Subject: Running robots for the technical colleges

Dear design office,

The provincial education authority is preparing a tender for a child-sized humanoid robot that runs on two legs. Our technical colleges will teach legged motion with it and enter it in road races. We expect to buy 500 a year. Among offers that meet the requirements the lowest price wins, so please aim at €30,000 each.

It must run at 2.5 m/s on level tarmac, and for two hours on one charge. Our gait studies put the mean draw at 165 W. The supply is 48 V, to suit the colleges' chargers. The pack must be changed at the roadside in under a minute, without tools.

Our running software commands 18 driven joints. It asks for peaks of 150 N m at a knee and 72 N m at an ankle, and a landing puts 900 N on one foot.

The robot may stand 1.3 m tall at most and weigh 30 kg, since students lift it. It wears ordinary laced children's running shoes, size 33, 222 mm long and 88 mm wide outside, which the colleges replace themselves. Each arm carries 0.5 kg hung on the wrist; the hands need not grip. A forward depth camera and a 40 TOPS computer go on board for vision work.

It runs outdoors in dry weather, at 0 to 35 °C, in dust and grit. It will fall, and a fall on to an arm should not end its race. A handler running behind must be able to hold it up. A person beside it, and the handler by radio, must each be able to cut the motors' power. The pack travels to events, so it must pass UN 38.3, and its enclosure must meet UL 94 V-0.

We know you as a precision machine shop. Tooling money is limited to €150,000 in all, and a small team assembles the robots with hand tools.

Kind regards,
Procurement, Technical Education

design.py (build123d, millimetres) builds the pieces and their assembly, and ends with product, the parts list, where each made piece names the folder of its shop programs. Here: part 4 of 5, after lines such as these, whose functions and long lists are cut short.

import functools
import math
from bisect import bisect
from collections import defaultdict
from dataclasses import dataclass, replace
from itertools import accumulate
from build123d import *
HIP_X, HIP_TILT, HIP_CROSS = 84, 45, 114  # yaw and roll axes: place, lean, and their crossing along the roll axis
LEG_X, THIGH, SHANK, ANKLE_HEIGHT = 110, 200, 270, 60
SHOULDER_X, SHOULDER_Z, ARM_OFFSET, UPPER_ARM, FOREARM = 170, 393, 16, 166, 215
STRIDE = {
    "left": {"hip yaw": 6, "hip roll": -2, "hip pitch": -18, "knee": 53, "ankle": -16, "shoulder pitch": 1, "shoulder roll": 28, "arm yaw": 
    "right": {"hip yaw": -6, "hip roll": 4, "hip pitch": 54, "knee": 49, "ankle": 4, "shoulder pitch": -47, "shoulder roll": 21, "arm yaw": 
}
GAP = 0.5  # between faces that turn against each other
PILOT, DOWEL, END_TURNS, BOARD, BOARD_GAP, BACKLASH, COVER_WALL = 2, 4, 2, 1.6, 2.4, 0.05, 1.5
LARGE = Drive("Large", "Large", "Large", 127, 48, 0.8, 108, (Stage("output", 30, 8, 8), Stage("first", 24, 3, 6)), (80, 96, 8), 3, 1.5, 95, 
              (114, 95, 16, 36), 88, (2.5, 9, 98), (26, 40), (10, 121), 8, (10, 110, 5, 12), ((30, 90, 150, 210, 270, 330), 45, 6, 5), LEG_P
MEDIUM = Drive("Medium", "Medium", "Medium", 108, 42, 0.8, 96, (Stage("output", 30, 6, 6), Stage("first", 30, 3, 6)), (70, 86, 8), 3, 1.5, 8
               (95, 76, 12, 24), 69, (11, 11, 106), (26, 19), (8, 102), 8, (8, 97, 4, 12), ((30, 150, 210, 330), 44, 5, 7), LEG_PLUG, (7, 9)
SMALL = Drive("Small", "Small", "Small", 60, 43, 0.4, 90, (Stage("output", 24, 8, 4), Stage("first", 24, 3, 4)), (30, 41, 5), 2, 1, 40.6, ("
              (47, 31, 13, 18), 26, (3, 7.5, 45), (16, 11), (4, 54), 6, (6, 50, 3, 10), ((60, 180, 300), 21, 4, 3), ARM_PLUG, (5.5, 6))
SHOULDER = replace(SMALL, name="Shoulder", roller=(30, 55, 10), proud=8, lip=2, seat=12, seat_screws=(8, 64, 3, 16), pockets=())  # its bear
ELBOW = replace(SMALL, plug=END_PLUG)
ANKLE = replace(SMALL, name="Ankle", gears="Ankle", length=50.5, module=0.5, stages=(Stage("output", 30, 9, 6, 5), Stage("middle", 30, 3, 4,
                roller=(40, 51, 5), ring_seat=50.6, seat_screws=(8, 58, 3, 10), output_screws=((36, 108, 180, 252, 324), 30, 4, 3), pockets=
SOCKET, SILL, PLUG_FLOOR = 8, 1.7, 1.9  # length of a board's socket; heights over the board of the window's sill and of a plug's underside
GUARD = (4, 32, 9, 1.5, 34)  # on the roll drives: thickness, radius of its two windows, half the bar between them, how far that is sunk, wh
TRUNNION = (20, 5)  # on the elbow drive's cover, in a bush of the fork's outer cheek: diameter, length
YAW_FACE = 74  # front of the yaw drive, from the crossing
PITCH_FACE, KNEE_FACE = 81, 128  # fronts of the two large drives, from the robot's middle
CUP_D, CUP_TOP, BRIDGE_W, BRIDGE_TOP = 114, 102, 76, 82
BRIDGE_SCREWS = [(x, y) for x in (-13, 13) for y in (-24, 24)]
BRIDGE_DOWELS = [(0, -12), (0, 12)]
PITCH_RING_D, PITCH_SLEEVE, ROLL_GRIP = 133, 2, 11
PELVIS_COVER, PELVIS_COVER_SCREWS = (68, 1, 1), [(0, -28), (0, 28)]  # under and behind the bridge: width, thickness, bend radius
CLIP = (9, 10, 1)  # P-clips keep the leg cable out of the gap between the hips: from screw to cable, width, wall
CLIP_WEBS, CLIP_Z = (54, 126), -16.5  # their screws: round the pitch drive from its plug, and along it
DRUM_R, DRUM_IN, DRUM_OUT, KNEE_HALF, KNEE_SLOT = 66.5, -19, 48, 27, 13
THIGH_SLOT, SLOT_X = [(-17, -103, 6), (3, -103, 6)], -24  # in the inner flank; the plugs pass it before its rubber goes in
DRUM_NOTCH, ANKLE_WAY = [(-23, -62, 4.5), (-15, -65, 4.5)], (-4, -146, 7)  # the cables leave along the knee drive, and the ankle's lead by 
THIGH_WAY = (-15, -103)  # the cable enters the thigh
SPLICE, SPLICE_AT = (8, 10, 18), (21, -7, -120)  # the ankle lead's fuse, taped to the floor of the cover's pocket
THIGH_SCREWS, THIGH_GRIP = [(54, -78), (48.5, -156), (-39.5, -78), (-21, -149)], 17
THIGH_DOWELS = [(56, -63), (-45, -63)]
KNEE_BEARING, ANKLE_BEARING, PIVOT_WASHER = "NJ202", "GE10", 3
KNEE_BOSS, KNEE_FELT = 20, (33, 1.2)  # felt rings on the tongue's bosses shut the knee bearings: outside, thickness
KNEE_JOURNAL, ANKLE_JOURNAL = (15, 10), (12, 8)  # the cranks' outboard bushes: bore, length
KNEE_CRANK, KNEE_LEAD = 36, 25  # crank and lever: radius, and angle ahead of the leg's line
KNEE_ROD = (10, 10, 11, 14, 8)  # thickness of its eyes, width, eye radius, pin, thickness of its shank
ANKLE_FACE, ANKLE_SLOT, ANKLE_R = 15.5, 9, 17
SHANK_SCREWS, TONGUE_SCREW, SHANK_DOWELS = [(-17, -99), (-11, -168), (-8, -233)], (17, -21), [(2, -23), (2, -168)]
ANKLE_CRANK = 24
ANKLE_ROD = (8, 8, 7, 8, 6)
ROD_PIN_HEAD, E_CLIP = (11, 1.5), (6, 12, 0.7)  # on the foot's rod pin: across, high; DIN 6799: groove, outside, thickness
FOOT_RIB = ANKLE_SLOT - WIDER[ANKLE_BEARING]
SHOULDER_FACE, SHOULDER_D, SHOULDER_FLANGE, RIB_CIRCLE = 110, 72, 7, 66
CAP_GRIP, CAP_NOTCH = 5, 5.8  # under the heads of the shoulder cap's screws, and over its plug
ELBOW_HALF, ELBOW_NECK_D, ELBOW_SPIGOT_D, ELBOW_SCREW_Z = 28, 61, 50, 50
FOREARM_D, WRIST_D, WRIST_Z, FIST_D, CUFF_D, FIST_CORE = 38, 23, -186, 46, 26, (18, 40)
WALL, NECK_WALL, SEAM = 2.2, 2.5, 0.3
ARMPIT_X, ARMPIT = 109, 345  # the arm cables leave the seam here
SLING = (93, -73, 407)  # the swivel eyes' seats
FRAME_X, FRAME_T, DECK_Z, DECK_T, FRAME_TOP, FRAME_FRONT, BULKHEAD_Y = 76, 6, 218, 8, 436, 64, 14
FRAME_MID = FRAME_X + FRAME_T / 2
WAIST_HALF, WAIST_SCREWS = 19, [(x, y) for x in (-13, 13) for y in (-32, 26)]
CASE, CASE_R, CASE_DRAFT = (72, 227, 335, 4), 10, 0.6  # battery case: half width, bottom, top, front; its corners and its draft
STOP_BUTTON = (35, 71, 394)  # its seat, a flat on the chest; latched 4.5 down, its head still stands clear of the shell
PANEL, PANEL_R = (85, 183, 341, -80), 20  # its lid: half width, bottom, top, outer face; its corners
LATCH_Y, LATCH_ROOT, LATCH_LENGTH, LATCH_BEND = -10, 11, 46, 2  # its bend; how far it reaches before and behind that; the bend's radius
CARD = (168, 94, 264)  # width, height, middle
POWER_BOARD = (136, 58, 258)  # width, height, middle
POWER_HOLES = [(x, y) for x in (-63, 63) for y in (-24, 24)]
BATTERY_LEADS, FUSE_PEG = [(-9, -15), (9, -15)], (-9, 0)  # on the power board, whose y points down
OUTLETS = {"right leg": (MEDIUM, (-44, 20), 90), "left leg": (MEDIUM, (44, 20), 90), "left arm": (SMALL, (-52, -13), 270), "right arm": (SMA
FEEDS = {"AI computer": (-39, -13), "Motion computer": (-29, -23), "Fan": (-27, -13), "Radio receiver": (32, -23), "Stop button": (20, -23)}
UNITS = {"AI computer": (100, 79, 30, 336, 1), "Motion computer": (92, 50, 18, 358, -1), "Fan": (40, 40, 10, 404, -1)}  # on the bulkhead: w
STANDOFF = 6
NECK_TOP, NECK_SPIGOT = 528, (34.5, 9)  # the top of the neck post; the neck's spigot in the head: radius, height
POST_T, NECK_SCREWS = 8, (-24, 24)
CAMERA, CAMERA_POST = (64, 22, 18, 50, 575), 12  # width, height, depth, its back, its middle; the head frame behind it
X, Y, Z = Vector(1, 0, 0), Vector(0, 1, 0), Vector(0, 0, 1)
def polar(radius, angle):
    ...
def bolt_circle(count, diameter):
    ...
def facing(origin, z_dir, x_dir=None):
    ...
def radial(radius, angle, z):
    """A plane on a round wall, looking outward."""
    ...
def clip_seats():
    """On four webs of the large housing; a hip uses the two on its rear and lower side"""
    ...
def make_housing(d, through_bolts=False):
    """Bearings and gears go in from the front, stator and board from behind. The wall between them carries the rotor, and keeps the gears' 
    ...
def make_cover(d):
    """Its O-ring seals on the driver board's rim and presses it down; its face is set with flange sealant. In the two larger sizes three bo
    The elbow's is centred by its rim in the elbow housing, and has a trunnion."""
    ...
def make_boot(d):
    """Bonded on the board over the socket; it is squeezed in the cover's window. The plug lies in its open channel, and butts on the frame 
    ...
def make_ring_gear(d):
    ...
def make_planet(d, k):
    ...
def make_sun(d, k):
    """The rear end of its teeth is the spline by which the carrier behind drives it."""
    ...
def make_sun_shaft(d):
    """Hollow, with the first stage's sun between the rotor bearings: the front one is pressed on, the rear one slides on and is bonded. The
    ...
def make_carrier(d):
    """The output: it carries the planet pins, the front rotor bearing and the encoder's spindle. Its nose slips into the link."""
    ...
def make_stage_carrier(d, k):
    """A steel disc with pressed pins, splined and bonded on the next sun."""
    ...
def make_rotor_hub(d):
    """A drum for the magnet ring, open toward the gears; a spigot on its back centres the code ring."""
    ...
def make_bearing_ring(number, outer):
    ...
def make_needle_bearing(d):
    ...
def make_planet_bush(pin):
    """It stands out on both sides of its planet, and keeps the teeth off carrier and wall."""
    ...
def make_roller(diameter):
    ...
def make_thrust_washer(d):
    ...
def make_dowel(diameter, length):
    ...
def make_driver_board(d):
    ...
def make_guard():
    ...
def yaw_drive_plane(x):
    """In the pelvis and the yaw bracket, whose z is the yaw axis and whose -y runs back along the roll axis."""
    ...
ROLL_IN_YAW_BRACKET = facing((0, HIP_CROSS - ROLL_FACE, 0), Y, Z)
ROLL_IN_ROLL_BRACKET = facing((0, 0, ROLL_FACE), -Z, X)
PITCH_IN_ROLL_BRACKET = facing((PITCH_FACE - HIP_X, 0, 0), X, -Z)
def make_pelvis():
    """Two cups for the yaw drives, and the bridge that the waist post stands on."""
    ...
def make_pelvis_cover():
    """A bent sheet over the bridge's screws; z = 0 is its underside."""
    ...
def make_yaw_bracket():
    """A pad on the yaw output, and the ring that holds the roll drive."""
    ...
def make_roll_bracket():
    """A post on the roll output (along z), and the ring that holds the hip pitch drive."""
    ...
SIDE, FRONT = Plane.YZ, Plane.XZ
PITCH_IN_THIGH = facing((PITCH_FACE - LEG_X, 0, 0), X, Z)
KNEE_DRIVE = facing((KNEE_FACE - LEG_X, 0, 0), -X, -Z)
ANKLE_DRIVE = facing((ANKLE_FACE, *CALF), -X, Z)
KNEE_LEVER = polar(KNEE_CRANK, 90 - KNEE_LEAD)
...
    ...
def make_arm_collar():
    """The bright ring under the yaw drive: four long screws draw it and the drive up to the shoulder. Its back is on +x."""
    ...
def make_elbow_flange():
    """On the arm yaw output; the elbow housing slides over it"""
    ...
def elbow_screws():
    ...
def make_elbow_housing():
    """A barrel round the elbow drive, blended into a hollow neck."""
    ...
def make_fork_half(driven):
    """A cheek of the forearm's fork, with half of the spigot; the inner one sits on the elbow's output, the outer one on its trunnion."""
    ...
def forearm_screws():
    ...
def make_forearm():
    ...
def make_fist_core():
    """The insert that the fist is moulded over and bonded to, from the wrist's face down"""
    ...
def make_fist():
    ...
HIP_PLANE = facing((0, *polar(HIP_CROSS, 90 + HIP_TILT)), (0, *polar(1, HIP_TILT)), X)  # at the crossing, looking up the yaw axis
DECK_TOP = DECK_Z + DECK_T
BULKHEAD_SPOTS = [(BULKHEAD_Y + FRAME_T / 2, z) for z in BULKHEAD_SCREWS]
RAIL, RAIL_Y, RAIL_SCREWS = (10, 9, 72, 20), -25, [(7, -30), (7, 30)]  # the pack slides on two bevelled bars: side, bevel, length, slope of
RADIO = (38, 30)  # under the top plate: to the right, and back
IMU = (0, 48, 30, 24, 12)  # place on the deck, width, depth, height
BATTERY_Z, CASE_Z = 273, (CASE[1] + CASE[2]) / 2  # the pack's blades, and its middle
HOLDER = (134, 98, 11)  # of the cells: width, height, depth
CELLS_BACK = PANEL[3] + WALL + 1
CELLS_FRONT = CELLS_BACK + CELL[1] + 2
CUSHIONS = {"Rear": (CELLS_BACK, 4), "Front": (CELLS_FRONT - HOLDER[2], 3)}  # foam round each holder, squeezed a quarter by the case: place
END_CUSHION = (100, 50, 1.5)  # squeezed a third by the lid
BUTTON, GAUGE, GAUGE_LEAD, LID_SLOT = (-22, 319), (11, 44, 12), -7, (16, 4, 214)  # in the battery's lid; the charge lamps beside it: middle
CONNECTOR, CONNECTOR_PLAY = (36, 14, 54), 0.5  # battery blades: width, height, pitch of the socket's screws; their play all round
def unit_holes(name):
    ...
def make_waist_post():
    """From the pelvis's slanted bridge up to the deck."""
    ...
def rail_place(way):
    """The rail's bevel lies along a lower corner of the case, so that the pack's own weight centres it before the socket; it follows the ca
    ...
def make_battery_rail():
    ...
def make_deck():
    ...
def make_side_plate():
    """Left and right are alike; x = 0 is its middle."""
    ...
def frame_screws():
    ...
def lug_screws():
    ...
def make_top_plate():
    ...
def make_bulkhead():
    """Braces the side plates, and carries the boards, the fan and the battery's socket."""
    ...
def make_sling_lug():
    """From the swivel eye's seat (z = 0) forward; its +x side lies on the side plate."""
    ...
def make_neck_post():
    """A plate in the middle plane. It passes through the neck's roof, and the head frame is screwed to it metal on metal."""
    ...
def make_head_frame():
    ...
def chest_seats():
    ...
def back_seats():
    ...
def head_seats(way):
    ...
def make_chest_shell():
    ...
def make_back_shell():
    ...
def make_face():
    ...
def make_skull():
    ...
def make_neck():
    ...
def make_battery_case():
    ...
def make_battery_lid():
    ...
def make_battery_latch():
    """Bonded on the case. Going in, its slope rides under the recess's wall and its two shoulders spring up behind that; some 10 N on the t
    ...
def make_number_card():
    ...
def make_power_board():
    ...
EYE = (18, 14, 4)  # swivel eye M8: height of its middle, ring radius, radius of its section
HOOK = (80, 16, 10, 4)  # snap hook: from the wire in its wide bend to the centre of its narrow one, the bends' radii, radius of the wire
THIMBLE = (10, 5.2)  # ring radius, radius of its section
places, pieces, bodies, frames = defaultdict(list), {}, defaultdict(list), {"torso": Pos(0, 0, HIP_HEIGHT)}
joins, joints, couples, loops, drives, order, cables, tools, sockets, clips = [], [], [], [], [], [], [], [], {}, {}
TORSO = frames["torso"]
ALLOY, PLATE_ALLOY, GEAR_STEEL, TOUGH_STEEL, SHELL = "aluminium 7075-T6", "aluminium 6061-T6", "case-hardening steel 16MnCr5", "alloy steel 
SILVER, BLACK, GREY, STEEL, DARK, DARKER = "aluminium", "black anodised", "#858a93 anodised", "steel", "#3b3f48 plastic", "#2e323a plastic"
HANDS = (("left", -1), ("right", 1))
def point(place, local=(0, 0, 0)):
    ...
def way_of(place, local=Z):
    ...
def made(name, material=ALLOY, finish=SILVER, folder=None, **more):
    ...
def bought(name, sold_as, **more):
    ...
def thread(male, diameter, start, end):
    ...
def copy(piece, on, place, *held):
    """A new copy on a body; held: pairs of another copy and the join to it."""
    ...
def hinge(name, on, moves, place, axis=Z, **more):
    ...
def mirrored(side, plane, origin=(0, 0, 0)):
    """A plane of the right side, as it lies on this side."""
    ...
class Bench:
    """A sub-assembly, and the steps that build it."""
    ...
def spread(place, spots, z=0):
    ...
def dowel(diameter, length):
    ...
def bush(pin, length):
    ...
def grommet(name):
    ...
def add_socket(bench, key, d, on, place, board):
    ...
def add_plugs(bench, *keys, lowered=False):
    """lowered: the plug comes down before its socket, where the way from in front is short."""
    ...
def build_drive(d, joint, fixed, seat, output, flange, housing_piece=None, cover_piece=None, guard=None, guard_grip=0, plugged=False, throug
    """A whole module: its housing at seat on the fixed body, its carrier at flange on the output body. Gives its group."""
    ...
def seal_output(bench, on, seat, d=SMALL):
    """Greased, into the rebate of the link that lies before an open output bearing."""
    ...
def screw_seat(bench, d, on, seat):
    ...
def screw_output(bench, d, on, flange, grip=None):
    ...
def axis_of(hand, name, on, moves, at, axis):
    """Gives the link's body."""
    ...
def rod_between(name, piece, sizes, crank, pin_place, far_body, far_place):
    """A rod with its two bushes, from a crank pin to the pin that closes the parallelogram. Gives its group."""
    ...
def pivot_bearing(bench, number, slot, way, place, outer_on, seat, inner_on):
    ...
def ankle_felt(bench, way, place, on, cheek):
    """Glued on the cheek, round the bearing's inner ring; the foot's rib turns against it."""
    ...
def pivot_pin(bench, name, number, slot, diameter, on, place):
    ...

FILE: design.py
def build_leg(hand, side):
    """Gives the steps that hang the leg on the pelvis, the yaw drive first."""
    crossing, hip = HIP_PLANE.origin + X * side * HIP_X, Vector(LEG_X, 0, 0)
    knee, ankle = hip - Z * THIGH, hip - Z * (THIGH + SHANK)
    here = lambda v: (side * v.X, v.Y, v.Z)
    yaw = axis_of(hand, "hip yaw", "torso", "yaw link", crossing, HIP_PLANE.z_dir * -side)
    roll = axis_of(hand, "hip roll", "yaw link", "roll link", crossing, HIP_PLANE.y_dir * -side)
    thigh = axis_of(hand, "hip pitch", "roll link", "thigh", (side * PITCH_FACE, 0, 0), X)
    shank = axis_of(hand, "knee", "thigh", "shank", here(knee), -X)
    foot = axis_of(hand, "ankle", "shank", "foot", here(ankle), X)
    on = lambda link, plane, origin=(0, 0, 0): frames[link] * mirrored(side, plane, origin)
    at_crossing = lambda plane: Plane(HIP_PLANE.location * plane.location)
    along_roll = lambda plane: Plane(facing((0, 0, 0), -HIP_PLANE.y_dir, X).location * plane.location)
    hip_x, out, title = (HIP_X, 0, 0), X * side, hand.capitalize()
    thigh_at, shank_at, foot_at = frames[thigh] * Pos(here(hip)), frames[shank] * Pos(here(knee)), frames[foot] * Pos(here(ankle))

    # shank, with the ankle's drive, crank, rod and foot, and the knee's rod
    bench, crank, knee_crank = Bench(f"{hand} shank"), f"{hand} ankle crank", f"{hand} knee crank"
    seat = on(shank, ANKLE_DRIVE, knee)
    flange = on(shank, facing(ANKLE_DRIVE.origin, -X, (0, *polar(1, STRIDE[hand]["ankle"]))), knee)
    hinge(crank, shank, crank, seat)
    outer = bench.fit(made(f"{title} shank body"), shank, shank_at)
    pivot_bearing(bench, ANKLE_BEARING, ANKLE_SLOT, side, shank_at * Pos(0, 0, -SHANK), shank, outer, foot)
    ankle_felt(bench, side, shank_at * Pos(0, 0, -SHANK), shank, outer)
    seal_output(bench, shank, seat, ANKLE)
    bench.put(build_drive(ANKLE, f"{hand} ankle", shank, seat, crank, flange), seat, -Z)
    screw_seat(bench, ANKLE, shank, seat)
    bench.fit(made("Ankle crank", TOUGH_STEEL, "chrome"), crank, flange)
    screw_output(bench, ANKLE, crank, flange)
    bench.put(rod_between(f"{hand} ankle rod", made("Ankle rod", TOUGH_STEEL, "blackened steel"), ANKLE_ROD, crank, flange * Pos(ANKLE_CRANK, 0, ANKLE_FACE), foot, foot_at * Pos(0, ANKLE_CRANK, 0)), flange)
    across = on(shank, SIDE, knee)
    flat = lambda spots: [(y, side * z) for y, z in spots]
    bench.put([copy(dowel(4, 12), shank, p, outer, "press") for p in spread(across, flat(SHANK_DOWELS), -6)], across, -Z)
    bench.fit(made("Knee rod pin", GEAR_STEEL, STEEL), shank, spread(across, flat([KNEE_LEVER]), -KNEE_ROD_PIN[1] / 2)[0], -Z, outer, "glue")
    knee_seat = on(thigh, KNEE_DRIVE, hip)
    knee_flange = on(thigh, facing(KNEE_DRIVE.origin, -X, (0, *polar(1, 90 - KNEE_LEAD - STRIDE[hand]["knee"]))), hip)
    hinge(knee_crank, thigh, knee_crank, knee_seat)
    pin_place = knee_flange * Pos(KNEE_CRANK, 0, KNEE_DRIVE.origin.X)
    bench.put(rod_between(f"{hand} knee rod", made("Knee rod", TOUGH_STEEL, "blackened steel"), KNEE_ROD, knee_crank, pin_place, shank, shank_at * Pos(0, *KNEE_LEVER)), across, -Z)
    aside = Bench(f"{hand} shank cover")
    inner = aside.fit(made(f"{title} shank cover"), shank, shank_at)
    pivot_bearing(aside, ANKLE_BEARING, ANKLE_SLOT, -side, shank_at * Pos(0, 0, -SHANK), shank, inner, foot)
    ankle_felt(aside, -side, shank_at * Pos(0, 0, -SHANK), shank, inner)
    aside.fit(bush(*ANKLE_JOURNAL), shank, seat * Pos(0, 0, ANKLE_FACE + ANKLE_JOURNAL[1] / 2), -Z, inner, "press")
    bench.put(aside.done(), across, -Z)
    inward = lambda place, spots, depth: [p * Rot(180, 0, 0) for p in spread(place, flat(spots), -depth)]
    bench.screws("Cap screw", 3, 20, shank, inward(across, SHANK_SCREWS, 12) + inward(across, [TONGUE_SCREW], 8.5))
    aside = Bench(f"{hand} foot")
    sole = aside.fit(made("Foot"), foot, foot_at)
    aside.fit(made("Foot last", "foam", "black rubber"), foot, foot_at, Z, sole, "glue")
    bench.put(aside.done(), foot_at, -Z)
    pivot_pin(bench, "Ankle", ANKLE_BEARING, ANKLE_SLOT, 5, foot, on(foot, SIDE, ankle))
    head = on(foot, SIDE, ankle) * Pos(ANKLE_CRANK, 0, -FOOT_RIB)
    bench.fit(made("Ankle rod pin", GEAR_STEEL, STEEL), foot, head, -Z, sole, "press")
    bench.fit(bought("E-clip", f"DIN6799 {E_CLIP[0]}", finish="blackened steel"), foot, head * Pos(0, 0, CLIP_GROOVE[0]) * Rot(0, 0, 180), -X, travel=14)
    for way, cheek in ((side, outer), (-side, inner)):
        felt = bought("Knee felt", f"felt ring {KNEE_BOSS} x {KNEE_FELT[0]} x {KNEE_FELT[1]}", material="felt", finish="black fabric")
        bench.fit(felt, shank, shank_at * facing((way * (KNEE_SLOT - 1), 0, 0), X * way).location, Z, cheek, "glue", travel=8)
    shank_group = bench.done()

    # the thigh's outer half, with the knee drive and its crank
    bench = Bench(f"{hand} thigh cover")
    cover = bench.fit(made(f"{title} thigh cover"), thigh, thigh_at)
    pivot_bearing(bench, KNEE_BEARING, KNEE_SLOT, side, thigh_at * Pos(0, 0, -THIGH), thigh, cover, shank)
    bench.put(build_drive(LARGE, f"{hand} knee", thigh, knee_seat, knee_crank, knee_flange), knee_seat, -Z)
    screw_seat(bench, LARGE, thigh, knee_seat)
    bench.fit(made("Knee crank", TOUGH_STEEL, "chrome"), knee_crank, knee_flange)
    screw_output(bench, LARGE, knee_crank, knee_flange)
    fuse = bought("Ankle fuse", "moulded cable splice with a 10 A 125 V fusible link in the live core", material="PA6", finish="black plastic", grams=3)
    bench.fit(fuse, thigh, thigh_at * Pos(here(Vector(SPLICE_AT))), -out, cover, "glue")
    cover_group = bench.done()

    # the hip, from the yaw drive outward
    bench = Bench(f"{hand} leg")
    yaw_seat = on("torso", at_crossing(facing((0, 0, YAW_FACE), -Z, -X)), hip_x)
    flange = on(yaw, at_crossing(yaw_drive_plane(0)), hip_x)
    yaw_drive = build_drive(MEDIUM, f"{hand} hip yaw", "torso", yaw_seat, yaw, flange, made("Yaw drive housing", ALLOY, GREY, "Medium drive housing"), made("Yaw drive cover", PLATE_ALLOY, GREY, "Medium drive cover"))
    bench.put(yaw_drive, yaw_seat, -Z)
    screw_seat(bench, MEDIUM, "torso", yaw_seat)
    bracket_at = frames[yaw] * Pos(side * HIP_X, 0, 0) * HIP_PLANE.location
    bench.fit(made("Yaw bracket"), yaw, bracket_at, -Z)
    screw_output(bench, MEDIUM, yaw, flange)
    seat, flange = on(yaw, at_crossing(ROLL_IN_YAW_BRACKET), hip_x), on(roll, along_roll(ROLL_IN_ROLL_BRACKET), hip_x)
    bench.put(build_drive(MEDIUM, f"{hand} hip roll", yaw, seat, roll, flange, guard=made("Roll drive guard", PLATE_ALLOY, GREY), guard_grip=GUARD[0] / 2), seat, -Z)
    screw_seat(bench, MEDIUM, yaw, seat)
    bench.fit(made("Roll bracket"), roll, on(roll, along_roll(Plane.XY), hip_x), -Z)
    screw_output(bench, MEDIUM, roll, flange, ROLL_GRIP)
    seat, flange = on(roll, along_roll(PITCH_IN_ROLL_BRACKET), hip_x) * Rot(0, 0, 180), on(thigh, PITCH_IN_THIGH, hip)  # its plug lies by the yaw axis, where the hips cannot meet
    bench.steps.append({"put": [build_drive(LARGE, f"{hand} hip pitch", roll, seat, thigh, flange)], "path": [way_of(seat, Z * -16), way_of(seat, X * -160)]})
    clips[hand] = [seat * clip_seats()[side * web].location for web in CLIP_WEBS]
    screw_seat(bench, LARGE, roll, seat)
    half = bench.fit(made(f"{title} thigh body"), thigh, thigh_at, out)
    screw_output(bench, LARGE, thigh, flange)
    pivot_bearing(bench, KNEE_BEARING, KNEE_SLOT, -side, thigh_at * Pos(0, 0, -THIGH), thigh, half, shank)
    across = on(thigh, SIDE, hip)
    bench.fit(bush(*KNEE_JOURNAL), thigh, across * Pos(0, 0, -(KNEE_ROD[0] + KNEE_JOURNAL[1]) / 2 - GAP), Z, half, "press")
    bench.put([copy(dowel(4, 12), thigh, p, half, "press") for p in spread(across, flat(THIGH_DOWELS), -6)], across)
    bench.put(shank_group, across, travel=90)
    bench.put(cover_group, across)
    bench.screws("Cap screw", 4, 25, thigh, inward(across, THIGH_SCREWS, THIGH_GRIP))
    pivot_pin(bench, "Knee", KNEE_BEARING, KNEE_SLOT, 5, shank, on(shank, SIDE, knee))
    add_plugs(bench, f"{hand} ankle", f"{hand} knee", f"{hand} hip pitch")
    add_plugs(bench, f"{hand} hip roll", f"{hand} hip yaw", lowered=True)
    for place in clips[hand]:
        bench.fit(bought("Cable clip", f"P-clip for {LEG_CABLE} mm cable", material="PA6", finish="black plastic"), roll, place, travel=12)
        bench.screws("Button screw", 3, 8, roll, [place * Pos(0, 0, 2 * CLIP[2])])
    bench.fit(grommet("Leg grommet"), thigh, thigh_at * Pos(out * SLOT_X), -out, half, "press", travel=15)
    mouth = facing((thigh_flank(1, *ANKLE_WAY[:2]), *ANKLE_WAY[:2]), X)
    bench.fit(grommet("Ankle lead grommet"), thigh, on(thigh, mouth, hip), Z, cover, "press", travel=25)
    shoe = "child's laced running shoe, size 33"
    tread = copy(bought("Shoe sole", shoe, material="foam", finish="#f0efea plastic", grams=110), foot, foot_at)
    upper = copy(bought("Shoe upper", shoe, material="fabric", finish="#d9dbe2 fabric", grams=70), foot, foot_at)
    bench.put(tread, foot_at, -Z, 40)  # the shoe, opened wide, is pushed up under the last; then its upper is drawn over that and laced
    bench.steps.append({"put": [upper], "in_place": "tied"})
    return bench.steps

def build_arm(hand, side):
    """Gives the steps that mount the shoulder pitch drive, and the steps that hang the arm on it."""
    shoulder = Vector(SHOULDER_X, 0, SHOULDER_Z)
    elbow = shoulder + Vector(ARM_OFFSET, 0, -UPPER_ARM)
    here = lambda v: (side * v.X, v.Y, v.Z)
    bracket = axis_of(hand, "shoulder pitch", "torso", "shoulder", (side * SHOULDER_FACE, 0, SHOULDER_Z), X)
    upper = axis_of(hand, "shoulder roll", "shoulder", "upper arm", here(shoulder), Y * -side)
    lower = axis_of(hand, "arm yaw", "upper arm", "elbow link", here(shoulder + ARM_YAW_DRIVE.origin), Z * side)
    forearm = axis_of(hand, "elbow", "elbow link", "forearm", here(elbow), X)
    on = lambda link, plane, origin=shoulder: frames[link] * mirrored(side, plane, origin)

    bench = Bench(f"{hand} shoulder unit")
    pitch_seat, pitch_flange = on("torso", SHOULDER_PITCH_DRIVE), on(bracket, SHOULDER_PITCH_DRIVE)
    bench.put(build_drive(SHOULDER, f"{hand} shoulder pitch", "torso", pitch_seat, bracket, pitch_flange), pitch_seat)
    bench.fit(made("Shoulder sleeve", finish=BLACK), "torso", pitch_seat)
    screw_seat(bench, SHOULDER, "torso", pitch_seat)
    mount = Bench("frame")
    mount.put(bench.done(), pitch_seat)
    mount.screws("Cap screw", 3, 12, "torso", spread(pitch_seat * Rot(180, 0, 0), bolt_circle(4, RIB_CIRCLE), SHOULDER_REACH + FRAME_T))

    bench = Bench(f"{hand} forearm")
    seat, flange, elbow_at = on(lower, ELBOW_DRIVE, elbow), on(forearm, ELBOW_DRIVE, elbow), on(lower, Plane.XY, elbow)
    housing = bench.fit(made("Elbow housing"), lower, elbow_at)
    seal_output(bench, lower, seat)
    bench.put(build_drive(ELBOW, f"{hand} elbow", lower, seat, forearm, flange, cover_piece=made("Elbow drive cover", finish=BLACK), plugged=True), seat, -Z)  # its lead is drawn in through the neck's hole first
    screw_seat(bench, SMALL, lower, seat)
    fork = on(forearm, Plane.XY, elbow)
    bench.fit(made("Inner elbow cheek"), forearm, fork, -X)
    screw_output(bench, SMALL, forearm, flange)
    aside = Bench(f"{hand} outer cheek")
    cheek = aside.fit(made("Outer elbow cheek"), forearm, fork)
    sleeve = bought("Elbow bush", f"polymer plain bearing {TRUNNION[0]} x {TRUNNION[0] + 2} x {TRUNNION[1]}, 80 MPa", material="PA6-GF30", finish="grey plastic")
    aside.fit(sleeve, forearm, fork * SIDE.offset(ELBOW_HALF + 1 + TRUNNION[1] / 2).location, -Z, cheek, "press")
    bench.put(aside.done(), fork, X)
    bench.fit(made("Forearm", PLATE_ALLOY), forearm, fork, -Z)
    bench.screws("Countersunk screw", 3, 10, forearm, [fork * mouth.location for mouth in forearm_screws()])
    wrist, aside = fork * Pos(0, 0, WRIST_Z), Bench(f"{hand} fist")
    core = aside.fit(made("Fist core", PLATE_ALLOY), forearm, wrist)
    aside.fit(made("Fist", "rubber NBR", "black rubber"), forearm, wrist, -Z, core, "overmould")
    aside.fit(bought("Fist stud", "ROD M8x25"), forearm, wrist * Pos(0, 0, 12))
    bench.put(aside.done(), wrist, -Z)
    tools.append({"on": core, "at": point(fork, (0, 0, -FOREARM)), "payload_kg": 0.5})
    forearm_group = bench.done()

    bench = Bench(f"{hand} arm")
    seat, roll_flange = on(upper, facing(SHOULDER_ROLL_DRIVE.origin, -Y, (-1, 0, -math.sqrt(3)))), on(bracket, SHOULDER_ROLL_DRIVE)
    bench.fit(made(f"{hand.capitalize()} shoulder"), upper, frames[upper] * Pos(here(shoulder)))
    seal_output(bench, upper, seat)
    bench.put(build_drive(SMALL, f"{hand} shoulder roll", upper, seat, bracket, roll_flange, guard=made("Shoulder cap", PLATE_ALLOY), guard_grip=CAP_GRIP), seat, -Z)
    screw_seat(bench, SMALL, upper, seat)
    seat, flange = on(upper, facing(ARM_YAW_DRIVE.origin, -Z, -X)), on(lower, ARM_YAW_DRIVE)
    bench.put(build_drive(SMALL, f"{hand} arm yaw", upper, seat, lower, flange, made("Arm yaw drive housing", finish=BLACK), through_bolts=True), seat)
    aside = Bench(f"{hand} collar")
    aside.fit(made("Arm collar"), upper, on(upper, facing(ARM_YAW_DRIVE.origin, -Z, -Y)))
    seal_output(aside, upper, seat)
    bench.put(aside.done(), seat)
    bench.screws("Cap screw", 3, 55, upper, spread(seat, bolt_circle(*SMALL.cover_screws), COLLAR_WEB))
    bench.fit(made("Elbow flange"), lower, flange)
    screw_output(bench, SMALL, lower, flange)
    bench.put(forearm_group, flange)
    bench.screws("Countersunk screw", 4, 10, lower, [elbow_at * mouth.location for mouth in elbow_screws()])
    bench.fit(grommet("Arm grommet"), lower, elbow_at * radial(ELBOW_NECK_D / 2 - 0.4, 180, ARM_WAY_Z).location, Z, housing, "press")
    add_plugs(bench, f"{hand} arm yaw", f"{hand} shoulder roll")

    hang, angle_at = Bench("shoulder"), frames[bracket] * Pos(here(shoulder)) * Rot(0, 90 - 90 * side, 0)
    angle = hang.fit(made("Shoulder bracket"), bracket, angle_at, X)
    screw_output(hang, SHOULDER, bracket, pitch_flange)
    hang.put(bench.done(), roll_flange, -Z, 90)
    screw_output(hang, SMALL, bracket, roll_flange)
    hang.fit(made("Shoulder blank", PLATE_ALLOY), bracket, angle_at, -Y, angle, "glue")
    return mount.steps, hang.steps


def build_power_board(piece, seat):
    bench = Bench("power board")
    board = bench.fit(piece, "torso", seat)
    for key, (d, at, angle) in OUTLETS.items():
        add_socket(bench, key, d, "torso", seat * Pos(*at, BOARD) * Rot(0, 0, angle), board)
    return bench.done()


def build_frame(shoulder_steps):
    """The frame with its boards and the shoulder pitch drives. Gives its steps."""
    bench, torso = Bench("frame"), "torso"
    bridge = TORSO * HIP_PLANE.offset(BRIDGE_TOP).location
    bench.put([copy(dowel(6, 16), torso, p, "Pelvis-1", "press") for p in spread(bridge, BRIDGE_DOWELS, -8)], bridge)
    bench.put(copy(made("Waist post", finish=BLACK), torso, TORSO), bridge)
    bench.screws("Cap screw", 6, 20, torso, spread(bridge * Rot(180, 0, 0), BRIDGE_SCREWS, 9))
    under = TORSO * HIP_PLANE.offset(YAW_FACE - MEDIUM.seat - PELVIS_COVER[1]).location
    bench.fit(made("Pelvis cover", "aluminium 5052-H32", "#3b3f48 anodised"), torso, under, -Z)
    bench.screws("Button screw", 3, 6, torso, spread(under * Rot(180, 0, 0), PELVIS_COVER_SCREWS))
    waist, bench.steps, deck = bench.steps, [], Bench("deck")
    deck.fit(made("Deck", PLATE_ALLOY), torso, TORSO)
    for way in (-1, 1):
        deck.fit(made("Battery rail", "acetal (POM)", "black plastic"), torso, TORSO * rail_place(way))
        deck.screws("Button screw", 3, 14, torso, spread(TORSO * rail_place(way) * Rot(180, 0, 0), RAIL_SCREWS, DECK_T))
    bench.put(deck.done(), TORSO)
    bench.screws("Cap screw", 5, 12, torso, spread(TORSO, WAIST_SCREWS, DECK_TOP - 5))
    imu = TORSO * Pos(*IMU[:2], DECK_TOP)
    bench.fit(bought("Inertial unit", "inertial measurement unit 5 V 0.3 W", material="aluminium", finish="#c0281e paint", grams=20), torso, imu)
    bench.screws("Button screw", 3, 8, torso, spread(imu, [(-19, 0), (19, 0)], 2))

    tray = Bench("bulkhead")
    tray.fit(made("Bulkhead", PLATE_ALLOY), torso, TORSO)
    face = lambda z, way: TORSO * facing((0, BULKHEAD_Y + FRAME_T * (way > 0), z), Y * way, X).location
    standoff = bought("Standoff", "hexagon standoff M3 x 6, male and female", material="brass", threads=[thread(True, 3, [0, 0, 0], [0, 0, -5]), thread(False, 3, [0, 0, STANDOFF], [0, 0, 0.8])])
    boards = [(made("Power board", "FR4", "green plastic"), POWER_HOLES, POWER_BOARD[2], 1),
              (bought("AI computer", "AI computer 40 TOPS 8 GB with cooler, 12 V 15 W", material="aluminium", finish="black paint", grams=180), unit_holes("AI computer"), *UNITS["AI computer"][3:]),
              (bought("Motion computer", "motion computer with four CAN FD ports and cooler, 12 V 10 W", material="aluminium", finish="black paint", grams=110), unit_holes("Motion computer"), *UNITS["Motion computer"][3:])]
    tray.fit(bought("Battery socket", "blade battery socket 60 V 60 A", material="PA6", finish="black plastic", grams=15), torso, face(BATTERY_Z, -1))
    tray.screws("Button screw", 3, 8, torso, spread(face(BATTERY_Z, -1), [(way * CONNECTOR[2] / 2, 0) for way in (-1, 1)], 2))
    for piece, spots, z, way in boards:
        tray.put([copy(standoff, torso, p) for p in spread(face(z, way), spots)], face(z, way))
        seat = face(z, way) * Pos(0, 0, STANDOFF)
        tray.put(build_power_board(piece, seat) if spots is POWER_HOLES else copy(piece, torso, seat), seat)
        tray.screws("Button screw", 3, 6, torso, spread(face(z, way), spots, STANDOFF + BOARD))
    tray.fit(bought("Fan", "dustproof fan 40 x 10, 12 V 1 W", material="PBT", finish="black plastic", grams=15), torso, face(*UNITS["Fan"][3:]))
    tray.screws("Button screw", 3, 16, torso, spread(face(*UNITS["Fan"][3:]), unit_holes("Fan"), UNITS["Fan"][2]))
    bench.put(tray.done(), TORSO)

    top = Bench("top plate")
    top.fit(made("Top plate", PLATE_ALLOY), torso, TORSO)
    top.fit(made("Neck post", PLATE_ALLOY), torso, TORSO)
    under = TORSO * Pos(0, 0, FRAME_TOP - DECK_T) * Rot(180, 0, 0)
    top.screws("Cap screw", 4, 16, torso, spread(under, [(0, y) for y in NECK_SCREWS]))
    radio = under * Pos(*RADIO, 0)
    top.fit(bought("Radio receiver", "radio control receiver with stop output, 5 V 0.5 W, with its hand transmitter", material="ABS", finish="black plastic", grams=15), torso, radio, Z)
    top.screws("Button screw", 3, 8, torso, spread(radio, [(-19, 0), (19, 0)], 2))
    bench.put(top.done(), TORSO)
    for way, steps in zip((-1, 1), shoulder_steps):
        wall = Bench(f"side plate {way:+}")
        wall.fit(made("Side plate", PLATE_ALLOY), torso, TORSO * Pos(way * FRAME_MID, 0, 0))
        wall.fit(made("Sling lug", finish=BLACK), torso, TORSO * mirrored(way, facing(SLING, -Y, -X)), -X)
        wall.screws("Cap screw", 5, 16, torso, [TORSO * facing((way * FRAME_X, y, z), X * -way).location for y, z in lug_screws()])
        wall.steps += steps
        bench.put(wall.done(), TORSO, X * way)
        for diameter, spots in ((4, frame_screws()), (3, BULKHEAD_SPOTS)):
            bench.screws("Button screw", diameter, 12, torso, [TORSO * facing((way * (FRAME_X + FRAME_T), y, z), X * way).location for y, z in spots])
    add_plugs(bench, *OUTLETS, *[f"{hand} shoulder pitch" for hand, _ in HANDS])
    return waist, bench.steps


def build_shells():
    """Shells, neck, head, battery and sling. Gives their steps."""
    bench, torso = Bench("shells"), "torso"
    over = lambda seats, grip=WALL: [TORSO * seat.offset(grip).location for seat in seats]
    bench.fit(made("Back shell", SHELL, DARK), torso, TORSO, -Y, travel=110)
    bench.screws("Button screw", 3, 8, torso, over(back_seats()))
    bench.put([copy(grommet("Seam grommet"), torso, TORSO * facing((side * ARMPIT_X, 0, ARMPIT), X).location) for side in (-1, 1)], TORSO, Y, 20)
    aside, seat = Bench("chest"), TORSO * facing(STOP_BUTTON, Y, X).location
    aside.fit(made("Chest shell", SHELL, DARK), torso, TORSO)
    aside.fit(bought("Stop button", "latching emergency stop button 16 mm, twist to release, one break contact", material="PA6", finish="#c0281e plastic", grams=12, threads=[thread(True, 16, [0, 0, 0], [0, 0, -8])]), torso, seat * Pos(0, 0, WALL))
    aside.fit(bought("Stop button nut", "panel nut M16 x 1", material="brass", threads=[thread(False, 16, [0, 0, 0], [0, 0, 2.5])]), torso, seat * Pos(0, 0, -2.5), -Z)
    bench.put(aside.done(), TORSO, Y, 110)
    bench.screws("Button screw", 3, 8, torso, over(chest_seats()))
    bench.fit(made("Neck", SHELL, DARKER), torso, TORSO, travel=100)
    bench.fit(made("Head frame", PLATE_ALLOY), torso, TORSO)
    bench.screws("Cap screw", 4, 20, torso, spread(TORSO, [(0, y) for y in NECK_SCREWS], NECK_TOP + 10))
    camera = TORSO * facing((0, *CAMERA[3:]), Y, X).location
    bench.fit(bought("Depth camera", "stereo depth camera 5 V 2 W", material="aluminium", finish="black plastic", grams=60, threads=[thread(False, 3, [0, y, 0], [0, y, 10]) for y in (-6, 6)]), torso, camera)
    bench.screws("Cap screw", 3, 20, torso, spread(camera * Rot(180, 0, 0), [(0, -6), (0, 6)], CAMERA_POST))
    for piece, way in (("Skull", -1), ("Face", 1)):
        bench.fit(made(piece, SHELL, DARKER), torso, TORSO, Y * way, travel=100)
        bench.screws("Button screw", 3, 8, torso, over(head_seats(way)))
    bench.fit(bought("Timing tag", "self-adhesive race timing tag", material="foam", finish="white plastic", grams=1), torso, TORSO, -Y, "Skull-1", "glue")

    pack = Bench("battery")
    case = pack.fit(made("Battery case", "PC-ABS V0", DARK), torso, TORSO)
    pack.fit(bought("Battery plug", "flanged blade battery plug 60 V 60 A, in V-0 plastic", material="PA6", finish="black plastic", grams=10), torso, TORSO, -Y, case, "glue", travel=110)
    aside, foam = Bench("cells"), dict(material="foam", finish="black rubber")
    cells = aside.fit(bought("Cell block", "lithium-ion cell block 13S2P 21700, 48 V 8 Ah 70 A, with protection board and thermistor", material="steel", finish="#2f6fb5 plastic", grams=1950), torso, TORSO)
    for which, (_, thickness) in CUSHIONS.items():
        tape = bought(f"{which} cell cushion", f"self-adhesive EVA foam tape {HOLDER[2] - 1} x {thickness}", **foam)
        aside.steps.append({"put": [copy(tape, torso, TORSO, cells, "glue")], "in_place": "wound"})
    aside.fit(bought("End cushion", "self-adhesive EVA foam pad {} x {} x {}".format(*END_CUSHION), **foam), torso, TORSO * facing((0, CELLS_BACK, CASE_Z), -Y, X).location, Z, cells, "glue")
    pack.put(aside.done(), TORSO, -Y, 110)
    aside, seat = Bench("battery lid"), TORSO * facing((BUTTON[0], PANEL[3], BUTTON[1]), -Y, X).location
    lid = aside.fit(made("Battery lid", "PC-ABS V0", "#565b66 plastic"), torso, TORSO, -Y, case, "weld")  # ultrasonically
    aside.fit(bought("Power button", "panel push button 12 mm, for the pack's switch input, in V-0 plastic", material="PA6", finish="grey plastic", grams=4, threads=[thread(True, 12, [0, 0, 0], [0, 0, -8])]), torso, seat)
    aside.fit(bought("Button nut", "panel nut M12 x 0.75", material="brass", threads=[thread(False, 12, [0, 0, 0], [0, 0, 2.5])]), torso, seat * Pos(0, 0, -WALL - 2.5), -Z)
    gauge = bought("Charge gauge", "self-adhesive membrane panel with four charge lamps, 3.3 V, in V-0 plastic", material="PC", finish="grey plastic")
    aside.fit(gauge, torso, TORSO * facing((GAUGE[0], PANEL[3], BUTTON[1]), -Y, X).location, Z, lid, "glue")
    pack.put(aside.done(), TORSO, -Y)
    top = CASE[2] - (LATCH_Y - PANEL[3] - WALL) * math.tan(math.radians(CASE_DRAFT))
    latch = made("Battery latch", "stainless spring steel 301", STEEL, flexible=True)
    pack.fit(latch, torso, TORSO * Pos(0, LATCH_Y, top) * Rot(-CASE_DRAFT, 0, 0), Z, case, "glue", "Back shell-1", "snap")
    bench.put(pack.done(), TORSO, -Y, 110)
    bench.fit(made("Number card", "PET", "white plastic"), torso, TORSO * facing((0, PANEL[3], CARD[2]), -Y, X).location, Z, lid, "glue")
    for way in (-1, 1):
        aside, seat, sold_as = Bench(f"sling anchor {way:+}"), TORSO * mirrored(way, facing(SLING, -Y, X)), "snap hook 8 x 100 with screw gate"
        hook = aside.fit(bought("Snap hook", sold_as, material="stainless steel", finish="chrome"), torso, hook_place(way))
        eye = copy(bought("Swivel eye", "swivel eye M8, rated for 200 kg from any side", material="steel", finish="chrome", threads=[thread(True, 8, [0, 0, 0], [0, 0, -13])]), torso, seat)
        joins.append([hook, eye, "linked"])
        thimble = copy(bought("Rope thimble", "round nylon thimble for 10 mm rope", material="PA6", finish="#c8322d plastic"), torso, hook_place(way), hook, "linked")
        aside.steps.append({"put": [thimble, eye], "along": hook})
        aside.fit(bought("Hook gate", sold_as, material="stainless steel", finish="chrome"), torso, hook_place(way), Z)
        bench.put(aside.done(), seat)
    return bench.steps


HOOK_SWING = {-1: (-0.42, -0.2, -0.88), 1: (-0.16, -0.2, -0.96)}


def hook_place(way):
    """The hook's wide bend lies in the eye, against its far side."""
    hang, bar = Vector(HOOK_SWING[way]).normalized(), Vector(way * SLING[0], SLING[1] - EYE[0] - EYE[1], SLING[2])
    return TORSO * Plane(bar - hang * (EYE[2] + HOOK[3] + 3), hang, hang.cross(Y)).location


def build_robot():
    bodies["torso"] = []
    steps = [{"put": [copy(made("Pelvis"), "torso", TORSO * HIP_PLANE.location)]}]
    legs = [build_leg(hand, side) for hand, side in HANDS]
    arms = [build_arm(hand, side) for hand, side in HANDS]
    waist, frame = build_frame([mount for mount, _ in arms])
    steps += waist + legs[0] + legs[1] + frame + build_shells() + arms[0][1] + arms[1][1]
    order.extend(steps)
    lay_cables()


# ---------------------------------------------------------------- cables: points are given for the right side of the standing robot
LEG_CABLE, ARM_CABLE, WIRE, ROPE = 6, 4, 2.5, 10  # thin-wall ETFE cores, 2.4 and 1.5 across, and a bus pair in a PUR jacket
LACE, ROPE_GRIP = 5, 15
HIP_LOOP = {"left": [(56, 31, -69), (41, -19, -91), (54, -29, -82)], "right": [(54, 8, -73), (55, 89, -37), (56, 92, -42)]}
SHOULDER_LOOP = {"left": [(135, 3, 335), (110, 31, 301), (118, 49, 317), (135, 56, 330)], "right": [(135, 5, 338), (118, 12, 292), (117, -17, 291), (144, -21, 301)]}
ARM_LOOP = [(127, 16, 349), (133, 31, 320), (132, 12, 288)]
ROPE_RUN = [(-144, -130, 266), (-132, -145, 202), (-111, -160, 146), (-55, -169, 104), (5, -160, 135), (37, -148, 190), (62, -132, 252)]


def stop(on, place, at=(0, 0, 0), heading=None):
    return [on, point(place, at), heading and way_of(place, Vector(heading).normalized())]


def leaving(key, mouth=0):
    on, place, d, _ = sockets[key]
    return stop(on, place, (SOCKET + d.plug.length, mouth * d.socket / 4, d.plug.lead), (1, 0, 0))


def arriving(key, mouth=0):
    on, at, heading = leaving(key, mouth)
    return [on, at, [-v for v in heading]]


def cable(diameter, *stops, finish="black rubber"):
    """A stop without a heading takes that of the circle through it and its neighbours."""
    for before, here, after in zip(stops, stops[1:], stops[2:]):
        a, b = Vector(here[1]) - Vector(before[1]), Vector(after[1]) - Vector(here[1])
        here[2] = here[2] or [round(v, 4) for v in (a / a.dot(a) + b / b.dot(b)).normalized()]
    cables.append({"d": diameter, "finish": finish, "through": list(stops)})


def limb_stops(hand, side):
    def at(link, spot, heading=None):
        on, flip = link if link == "torso" else f"{hand} {link}", lambda v: (side * v[0], v[1], v[2])
        return stop(on, frames[on], flip(spot), heading and flip(heading))

    def hip(link, spot, heading=None):
        """From the pelvis's middle at the crossing: across, forward along the roll axis, up the yaw axis."""
        return at(link, point(HIP_PLANE.location, spot), heading and way_of(HIP_PLANE.location, Vector(heading)))

    return at, hip, lambda name, mouth=0: leaving(f"{hand} {name}", side * mouth), lambda name, mouth=0: arriving(f"{hand} {name}", side * mouth)


def leg_cables(hand, side):
    """Turned inward, the hips meet at the front of their pitch drives. The cable stays behind those, and is clipped round the housing's rear and under side."""
    at, hip, out, into = limb_stops(hand, side)
    cable(LEG_CABLE, out("leg"), at("torso", (-30, 23, 181 + 4 * side)), at("torso", (0, 11 - side, 167.5 + 4.5 * side)), into("hip yaw", -1))
    cable(LEG_CABLE, out("hip yaw", 1), *[hip("torso", spot) for spot in ((17, -20, 116), (25, -52, 94), (25, -61, 72), (76, -91, 74))], hip("yaw link", (90, -66, 69)), into("hip roll", -1))
    cable(LEG_CABLE, out("hip roll", 1), *[hip("yaw link", spot) for spot in ((60, -64, 69), (31, -63, 60), (23, -35, 7))], hip("roll link", (23, 8, 3)), into("hip pitch", 1))
    clipped = [stop(f"{hand} roll link", place, (-CLIP[0], end * CLIP[1] / 2, LEG_CABLE / 2 + CLIP[2]), (0, -side, 0)) for place in clips[hand] for end in (side, -side)]
    cable(LEG_CABLE, out("hip pitch", -1), hip("roll link", (50, 13, -27)), hip("roll link", (60, 39, -42)), *clipped, *[at("roll link", spot) for spot in HIP_LOOP[hand]],
          *[at("thigh", (x, *THIGH_WAY), (1, 0, 0)) for x in (80, 90)], at("thigh", (112, -22, -88)), *[at("thigh", (x, -22.5, -63), (1, 0, 0)) for x in (138, 158)], at("thigh", (171, -18, -84)), into("knee", -1))
    fuse = lambda end: at("thigh", tuple(Vector(SPLICE_AT) + (LEG_X, 0, end * SPLICE[2] / 2)), (0, 0, -1))
    cable(ARM_CABLE, out("knee", 1), at("thigh", (171, -4, -82)), *[at("thigh", (x, -15, -65.5), (-1, 0, 0)) for x in (158, 143)], at("thigh", (131, -11, -84)), fuse(1))
    cable(ARM_CABLE, fuse(-1), at("thigh", (LEG_X + KNEE_HALF, *ANKLE_WAY[:2]), (1, 0, -0.45)), at("thigh", (160, -24, -176)), into("ankle"))
    for turn in (0, LACE):  # the shoe's elastic laces are taken twice round the ankle
        lace = lambda link, x, y, z, heading=None: at(link, (LEG_X + x, y, z - THIGH - SHANK), heading)
        half = lambda way: [lace("foot", way * 18, 60 + turn, 12 - turn / 2, (-1, 2 * way, -2 * way)), lace("foot", way * 25, 38, 22 + turn), lace("shank", way * 22.5, -14, 29 + turn)]
        cable(LACE, *half(-1), lace("shank", 0, -24, 31 + turn), *half(1)[::-1], finish="white rope")


def arm_cables(hand, side):
    at, _, out, into = limb_stops(hand, side)
    cable(ARM_CABLE, out("arm"), at("torso", (54, 42, 331)), at("torso", (60, 62, 378)), into("shoulder pitch", 1))
    cable(ARM_CABLE, out("shoulder pitch", -1), at("torso", (79, 67, 392)), at("torso", (97, 53, 373)), at("torso", (87, 14, 352)),
          *[at("torso", (ARMPIT_X + x, 0, ARMPIT), (1, 0, 0)) for x in (-4, 4)], *[at("torso", spot) for spot in SHOULDER_LOOP[hand]], into("shoulder roll", -1))
    cable(ARM_CABLE, out("shoulder roll", 1), at("upper arm", (137, 17, 334)), at("upper arm", (131, 4, 333)), into("arm yaw", 1))
    way_z = SHOULDER_Z - UPPER_ARM + ARM_WAY_Z
    cable(ARM_CABLE, out("arm yaw", -1), *[at("upper arm", spot) for spot in ARM_LOOP], *[at("elbow link", (x, 0, way_z), (1, 0, 0)) for x in (153, 170)], at("elbow link", (195, 0, 275)), into("elbow"))


def torso_cables():
    at = lambda spot, heading=None: stop("torso", TORSO, spot, heading)
    board = BULKHEAD_Y + FRAME_T + STANDOFF
    feed = lambda key: at((FEEDS[key][0], board + BOARD, POWER_BOARD[2] - FEEDS[key][1]), (0, 1, 0))
    behind = lambda x: [at((x, 30, 292), (0, -1, 0)), at((x, 17, 292), (0, -1, 0)), at((x, 7.2, 302), (0, 0, 1)), at((x, 7.2, 333), (0, 0, 1))]
    for (x, y), colour in zip(BATTERY_LEADS, ("red", "black")):
        cable(4.5, *[at((x, end, POWER_BOARD[2] - y), (0, 1, 0)) for end in (BULKHEAD_Y, board)], finish=f"{colour} rubber")
    cable(WIRE, feed("AI computer"), at((-42, 48, 292), (0, 0, 1)), at((-44, board + BOARD, 312), (0, -1, 0)))
    cable(3, feed("Motion computer"), at((-15, 44, 288)), *behind(-7))
    cable(WIRE, feed("Fan"), at((-41, 58, 284)), at((-47, 52, 350)), at((-49, 22, 404)), at((-34, 9, 412), (1, 0, 0)), at((-20, 9, 412), (1, 0, 0)))
    cable(WIRE, feed("Radio receiver"), at((42, 48, 296)), at((50, 44, 366)), at((50, 16, 412)), at((44, -18, 421), (0, -1, 0)))
    cable(WIRE, at((30, -18, 421), (0, 1, 0)), at((29, 2, 407)), at((28, 7.2, 383), (0, 0, -1)))
    cable(WIRE, at((*IMU[:2], DECK_TOP + IMU[4]), (0, 0, 1)), at((9, 50, 274)), *behind(12))
    cable(3, at((20, *CAMERA[3:]), (0, -1, 0)), at((18, 10, 556)), at((18, 0, NECK_TOP), (0, 0, -1)), at((22, 2, 460)), at((38, 16, 427)), at((41, 29, 402)), at((40, board + BOARD / 2, 375.5), (0, 0, -1)))
    cable(3, at((-30, board + BOARD / 2, 375.5), (0, 0, 1)), at((-44, 31, 401)), at((-57, 17, 407)), at((-47, 3, 403)), at((-33, 7.2, 383), (0, 0, -1)))
    cable(WIRE, feed("Stop button"), at((21, 57, 287)), at((22, 63, 330), (0, 0, 1)), at((20, 59, 375)), at((13, 40, 390)), at((25, 34, 400)), at(Vector(STOP_BUTTON) + Y * (WALL - 20), (0, 1, 0)))
    cable(WIRE, *[at((GAUGE_LEAD, y, BUTTON[1]), (0, 1, 0)) for y in (PANEL[3], CELLS_FRONT - HOLDER[2])])
    for way, colour in ((-1, "red"), (1, "black")):
        cable(1.5, *[at((BUTTON[0] + way, y, BUTTON[1]), (0, 1, 0)) for y in (PANEL[3] + 12, CELLS_FRONT - HOLDER[2])])
        y = CELLS_FRONT + 3.3
        cable(4.5, at((way * (CONNECTOR[0] / 2 + 8), y, BATTERY_Z), (way, 0, 0)), at((way * 48, y, CASE_Z + 14), (0, 0, 1)), finish=f"{colour} rubber")


def sling_rope():
    """The handlers' rope, spliced round a thimble in each hook, and served in the middle for the hand."""
    hooks = [hook_place(way) for way in (-1, 1)]
    end = HOOK[0] + 2 * THIMBLE[0] + THIMBLE[1]
    run = [stop("torso", TORSO, spot) for spot in ROPE_RUN]
    cable(ROPE, stop("torso", hooks[0], (end, 0, 0), (1, 0, 0)), *run, stop("torso", hooks[1], (end, 0, 0), (-1, 0, 0)), finish="white rope")
    cable(ROPE_GRIP, *run[2:6], finish="white rope")


def lay_cables():
    for hand, side in HANDS:
        leg_cables(hand, side)
        arm_cables(hand, side)
    torso_cables()
    sling_rope()


# ---------------------------------------------------------------- the show: a run
GAIT = ("hip yaw", "hip roll", "hip pitch", "knee", "ankle", "shoulder pitch", "shoulder roll", "arm yaw", "elbow")
STANCE, SWING = dict(zip(GAIT, (0, 0, 38, 71, 33, -20, 24, 0, 85))), dict(zip(GAIT, (4, 6, 48, 122, -12, -20, 24, 0, 85)))


def running(strides=4):
    """Each side lands, carries, pushes off and swings through, half a stride after the other."""
    phases = [STRIDE["right"], STANCE, STRIDE["left"], SWING]
    pose = lambda k: {f"{hand} {name}": phases[(k + lag) % 4][name] - STRIDE[hand][name] for hand, lag in (("right", 0), ("left", 2)) for name in GAIT}
    return [{"move": pose(k + 1), "seconds": 0.38, "steady": True} for k in range(4 * strides)]


if __name__ == "__main__":
    build_robot()
    copies = lambda name, piece: [place * piece for place in places[name]]
    assembly = Compound(children=[
        *copies("Pelvis", make_pelvis()),  # Pelvis
        *copies("Left shank body", make_shank_body(-1)),  # Left shank body
        *copies("Ankle drive housing", make_housing(ANKLE)),  # Ankle drive housing
        *copies("Small ring gear", make_ring_gear(SMALL)),  # Small ring gear
        *copies("Ankle ring gear", make_ring_gear(ANKLE)),  # Ankle ring gear
        *copies("Small carrier", make_carrier(SMALL)),  # Small carrier
        *copies("Ankle sun shaft", make_sun_shaft(ANKLE)),  # Ankle sun shaft
        *copies("Ankle output planet", make_planet(ANKLE, 0)),  # Ankle output planet
        *copies("Ankle output sun", make_sun(ANKLE, 0)),  # Ankle output sun
        *copies("Ankle middle planet", make_planet(ANKLE, 1)),  # Ankle middle planet
        *copies("Ankle middle sun", make_sun(ANKLE, 1)),  # Ankle middle sun
        *copies("Ankle middle carrier", make_stage_carrier(ANKLE, 1)),  # Ankle middle carrier
        *copies("Ankle first planet", make_planet(ANKLE, 2)),  # Ankle first planet
        *copies("Ankle first carrier", make_stage_carrier(ANKLE, 2)),  # Ankle first carrier
        *copies("Small driver board", make_driver_board(SMALL)),  # Small driver board
        *copies("Small drive cover", make_cover(SMALL)),  # Small drive cover
        *copies("Ankle crank", make_ankle_crank()),  # Ankle crank
        *copies("Ankle rod", make_rod(ANKLE_ROD_LENGTH, ANKLE_ROD)),  # Ankle rod
        *copies("Knee rod", make_rod(THIGH, KNEE_ROD)),  # Knee rod
        *copies("Left shank cover", make_shank_cover(-1)),  # Left shank cover
        *copies("Foot", make_foot()),  # Foot
        *copies("Ankle pin", make_pivot_pin(ANKLE_BEARING, ANKLE_SLOT, 5)),  # Ankle pin
        *copies("Ankle washer", make_pivot_washer(ANKLE_BEARING, 5)),  # Ankle washer
        *copies("Left thigh cover", make_thigh_cover(-1)),  # Left thigh cover
        *copies("Large drive housing", make_housing(LARGE)),  # Large drive housing
        *copies("Large ring gear", make_ring_gear(LARGE)),  # Large ring gear
        *copies("Large carrier", make_carrier(LARGE)),  # Large carrier
        *copies("Large sun shaft", make_sun_shaft(LARGE)),  # Large sun shaft
        *copies("Large output planet", make_planet(LARGE, 0)),  # Large output planet
        *copies("Large output sun", make_sun(LARGE, 0)),  # Large output sun
        *copies("Large first planet", make_planet(LARGE, 1)),  # Large first planet
        *copies("Large first carrier", make_stage_carrier(LARGE, 1)),  # Large first carrier
        *copies("Large rotor hub", make_rotor_hub(LARGE)),  # Large rotor hub
        *copies("Large driver board", make_driver_board(LARGE)),  # Large driver board
        *copies("Large drive cover", make_cover(LARGE)),  # Large drive cover
        *copies("Knee crank", make_knee_crank()),  # Knee crank
        *copies("Medium drive housing", make_housing(MEDIUM)),  # Medium drive housing
        *copies("Medium ring gear", make_ring_gear(MEDIUM)),  # Medium ring gear
        *copies("Medium carrier", make_carrier(MEDIUM)),  # Medium carrier
        *copies("Medium sun shaft", make_sun_shaft(MEDIUM)),  # Medium sun shaft
        *copies("Medium output planet", make_planet(MEDIUM, 0)),  # Medium output planet
        *copies("Medium output sun", make_sun(MEDIUM, 0)),  # Medium output sun
        *copies("Medium first planet", make_planet(MEDIUM, 1)),  # Medium first planet
        *copies("Medium first carrier", make_stage_carrier(MEDIUM, 1)),  # Medium first carrier
        *copies("Medium rotor hub", make_rotor_hub(MEDIUM)),  # Medium rotor hub
        *copies("Medium driver board", make_driver_board(MEDIUM)),  # Medium driver board
        *copies("Yaw drive cover", make_cover(MEDIUM)),  # Yaw drive cover
        *copies("Yaw bracket", make_yaw_bracket()),  # Yaw bracket
        *copies("Medium drive cover", make_cover(MEDIUM)),  # Medium drive cover
        *copies("Roll drive guard", make_guard()),  # Roll drive guard
        *copies("Roll bracket", make_roll_bracket()),  # Roll bracket
        *copies("Left thigh body", make_thigh_body(-1)),  # Left thigh body
        *copies("Knee pin", make_pivot_pin(KNEE_BEARING, KNEE_SLOT, 5)),  # Knee pin
        *copies("Knee washer", make_pivot_washer(KNEE_BEARING, 5)),  # Knee washer
        *copies("Right shank body", make_shank_body()),  # Right shank body
        *copies("Right shank cover", make_shank_cover()),  # Right shank cover
        *copies("Right thigh cover", make_thigh_cover()),  # Right thigh cover
        *copies("Right thigh body", make_thigh_body()),  # Right thigh body
        *copies("Shoulder sleeve", make_shoulder_sleeve()),  # Shoulder sleeve
        *copies("Small drive housing", make_housing(SMALL)),  # Small drive housing
        *copies("Small sun shaft", make_sun_shaft(SMALL)),  # Small sun shaft
        *copies("Small output planet", make_planet(SMALL, 0)),  # Small output planet
        *copies("Small output sun", make_sun(SMALL, 0)),  # Small output sun
        *copies("Small first planet", make_planet(SMALL, 1)),  # Small first planet
        *copies("Small first carrier", make_stage_carrier(SMALL, 1)),  # Small first carrier
        *copies("Small rotor hub", make_rotor_hub(SMALL)),  # Small rotor hub
        *copies("Elbow housing", make_elbow_housing()),  # Elbow housing
        *copies("Inner elbow cheek", make_fork_half(driven=True)),  # Inner elbow cheek
        *copies("Outer elbow cheek", make_fork_half(driven=False)),  # Outer elbow cheek
        *copies("Forearm", make_forearm()),  # Forearm
        *copies("Fist core", make_fist_core()),  # Fist core
        *copies("Fist", make_fist()),  # Fist
        *copies("Left shoulder", make_shoulder(-1)),  # Left shoulder
        *copies("Shoulder cap", make_shoulder_cap()),  # Shoulder cap
        *copies("Arm yaw drive housing", make_housing(SMALL, through_bolts=True)),  # Arm yaw drive housing
        *copies("Arm collar", make_arm_collar()),  # Arm collar
        *copies("Elbow flange", make_elbow_flange()),  # Elbow flange
        *copies("Shoulder bracket", make_shoulder_bracket()),  # Shoulder bracket

        *copies("Shoulder blank", make_shoulder_blank()),  # Shoulder blank
        *copies("Right shoulder", make_shoulder()),  # Right shoulder
        *copies("Waist post", make_waist_post()),  # Waist post
        *copies("Deck", make_deck()),  # Deck
        *copies("Bulkhead", make_bulkhead()),  # Bulkhead
        *copies("Power board", make_power_board()),  # Power board
        *copies("Top plate", make_top_plate()),  # Top plate
        *copies("Neck post", make_neck_post()),  # Neck post
        *copies("Side plate", make_side_plate()),  # Side plate
        *copies("Sling lug", make_sling_lug()),  # Sling lug
        *copies("Back shell", make_back_shell()),  # Back shell
        *copies("Chest shell", make_chest_shell()),  # Chest shell
        *copies("Neck", make_neck()),  # Neck
        *copies("Head frame", make_head_frame()),  # Head frame
        *copies("Skull", make_skull()),  # Skull
        *copies("Face", make_face()),  # Face
        *copies("Battery case", make_battery_case()),  # Battery case
        *copies("Battery lid", make_battery_lid()),  # Battery lid
        *copies("Battery latch", make_battery_latch()),  # Battery latch
        *copies("Number card", make_number_card()),  # Number card
        *copies("Knee rod pin", make_dowel(*KNEE_ROD_PIN)),  # Knee rod pin
        *copies("Ankle rod pin", make_ankle_rod_pin()),  # Ankle rod pin
        *copies("Foot last", make_foot_last()),  # Foot last
        *copies("Small plug boot", make_boot(SMALL)),  # Small plug boot
        *copies("Medium plug boot", make_boot(MEDIUM)),  # Medium plug boot
        *copies("Large plug boot", make_boot(LARGE)),  # Large plug boot
        *copies("Ankle carrier", make_carrier(ANKLE)),  # Ankle carrier
        *copies("Shoulder drive housing", make_housing(SHOULDER)),  # Shoulder drive housing
        *copies("Shoulder carrier", make_carrier(SHOULDER)),  # Shoulder carrier
        *copies("Elbow drive cover", make_cover(ELBOW)),  # Elbow drive cover
        *copies("Pelvis cover", make_pelvis_cover()),  # Pelvis cover
        *copies("Battery rail", make_battery_rail()),  # Battery rail
        *copies("Bearing GE10 outer ring", make_bearing_ring("GE10", outer=True)),  # Bearing GE10 outer ring
        *copies("Bearing GE10 inner ring", make_bearing_ring("GE10", outer=False)),  # Bearing GE10 inner ring
        *copies("Bearing 686 outer ring", make_bearing_ring("686", outer=True)),  # Bearing 686 outer ring
        *copies("Bearing 686 inner ring", make_bearing_ring("686", outer=False)),  # Bearing 686 inner ring
        *copies("Small needle bearing", make_needle_bearing(SMALL)),  # Small needle bearing
        *copies("Ankle needle bearing", make_needle_bearing(ANKLE)),  # Ankle needle bearing
        *copies("Pin 4x20", make_dowel(4, 20)),  # Pin 4x20
        *copies("Pin 4x26", make_dowel(4, 26)),  # Pin 4x26
        *copies("Pin 6x22", make_dowel(6, 22)),  # Pin 6x22
        *copies("Pin 8x24", make_dowel(8, 24)),  # Pin 8x24
        *copies("Planet pin 4", make_roller(4)),  # Planet pin 4
        *copies("Planet pin 6", make_roller(6)),  # Planet pin 6
        *copies("Planet bush 4", make_planet_bush(4)),  # Planet bush 4
        *copies("Planet bush 6", make_planet_bush(6)),  # Planet bush 6
        *copies("Thrust washer 4", make_thrust_washer(SMALL)),  # Thrust washer 4
        *copies("Thrust washer 6", make_thrust_washer(MEDIUM)),  # Thrust washer 6
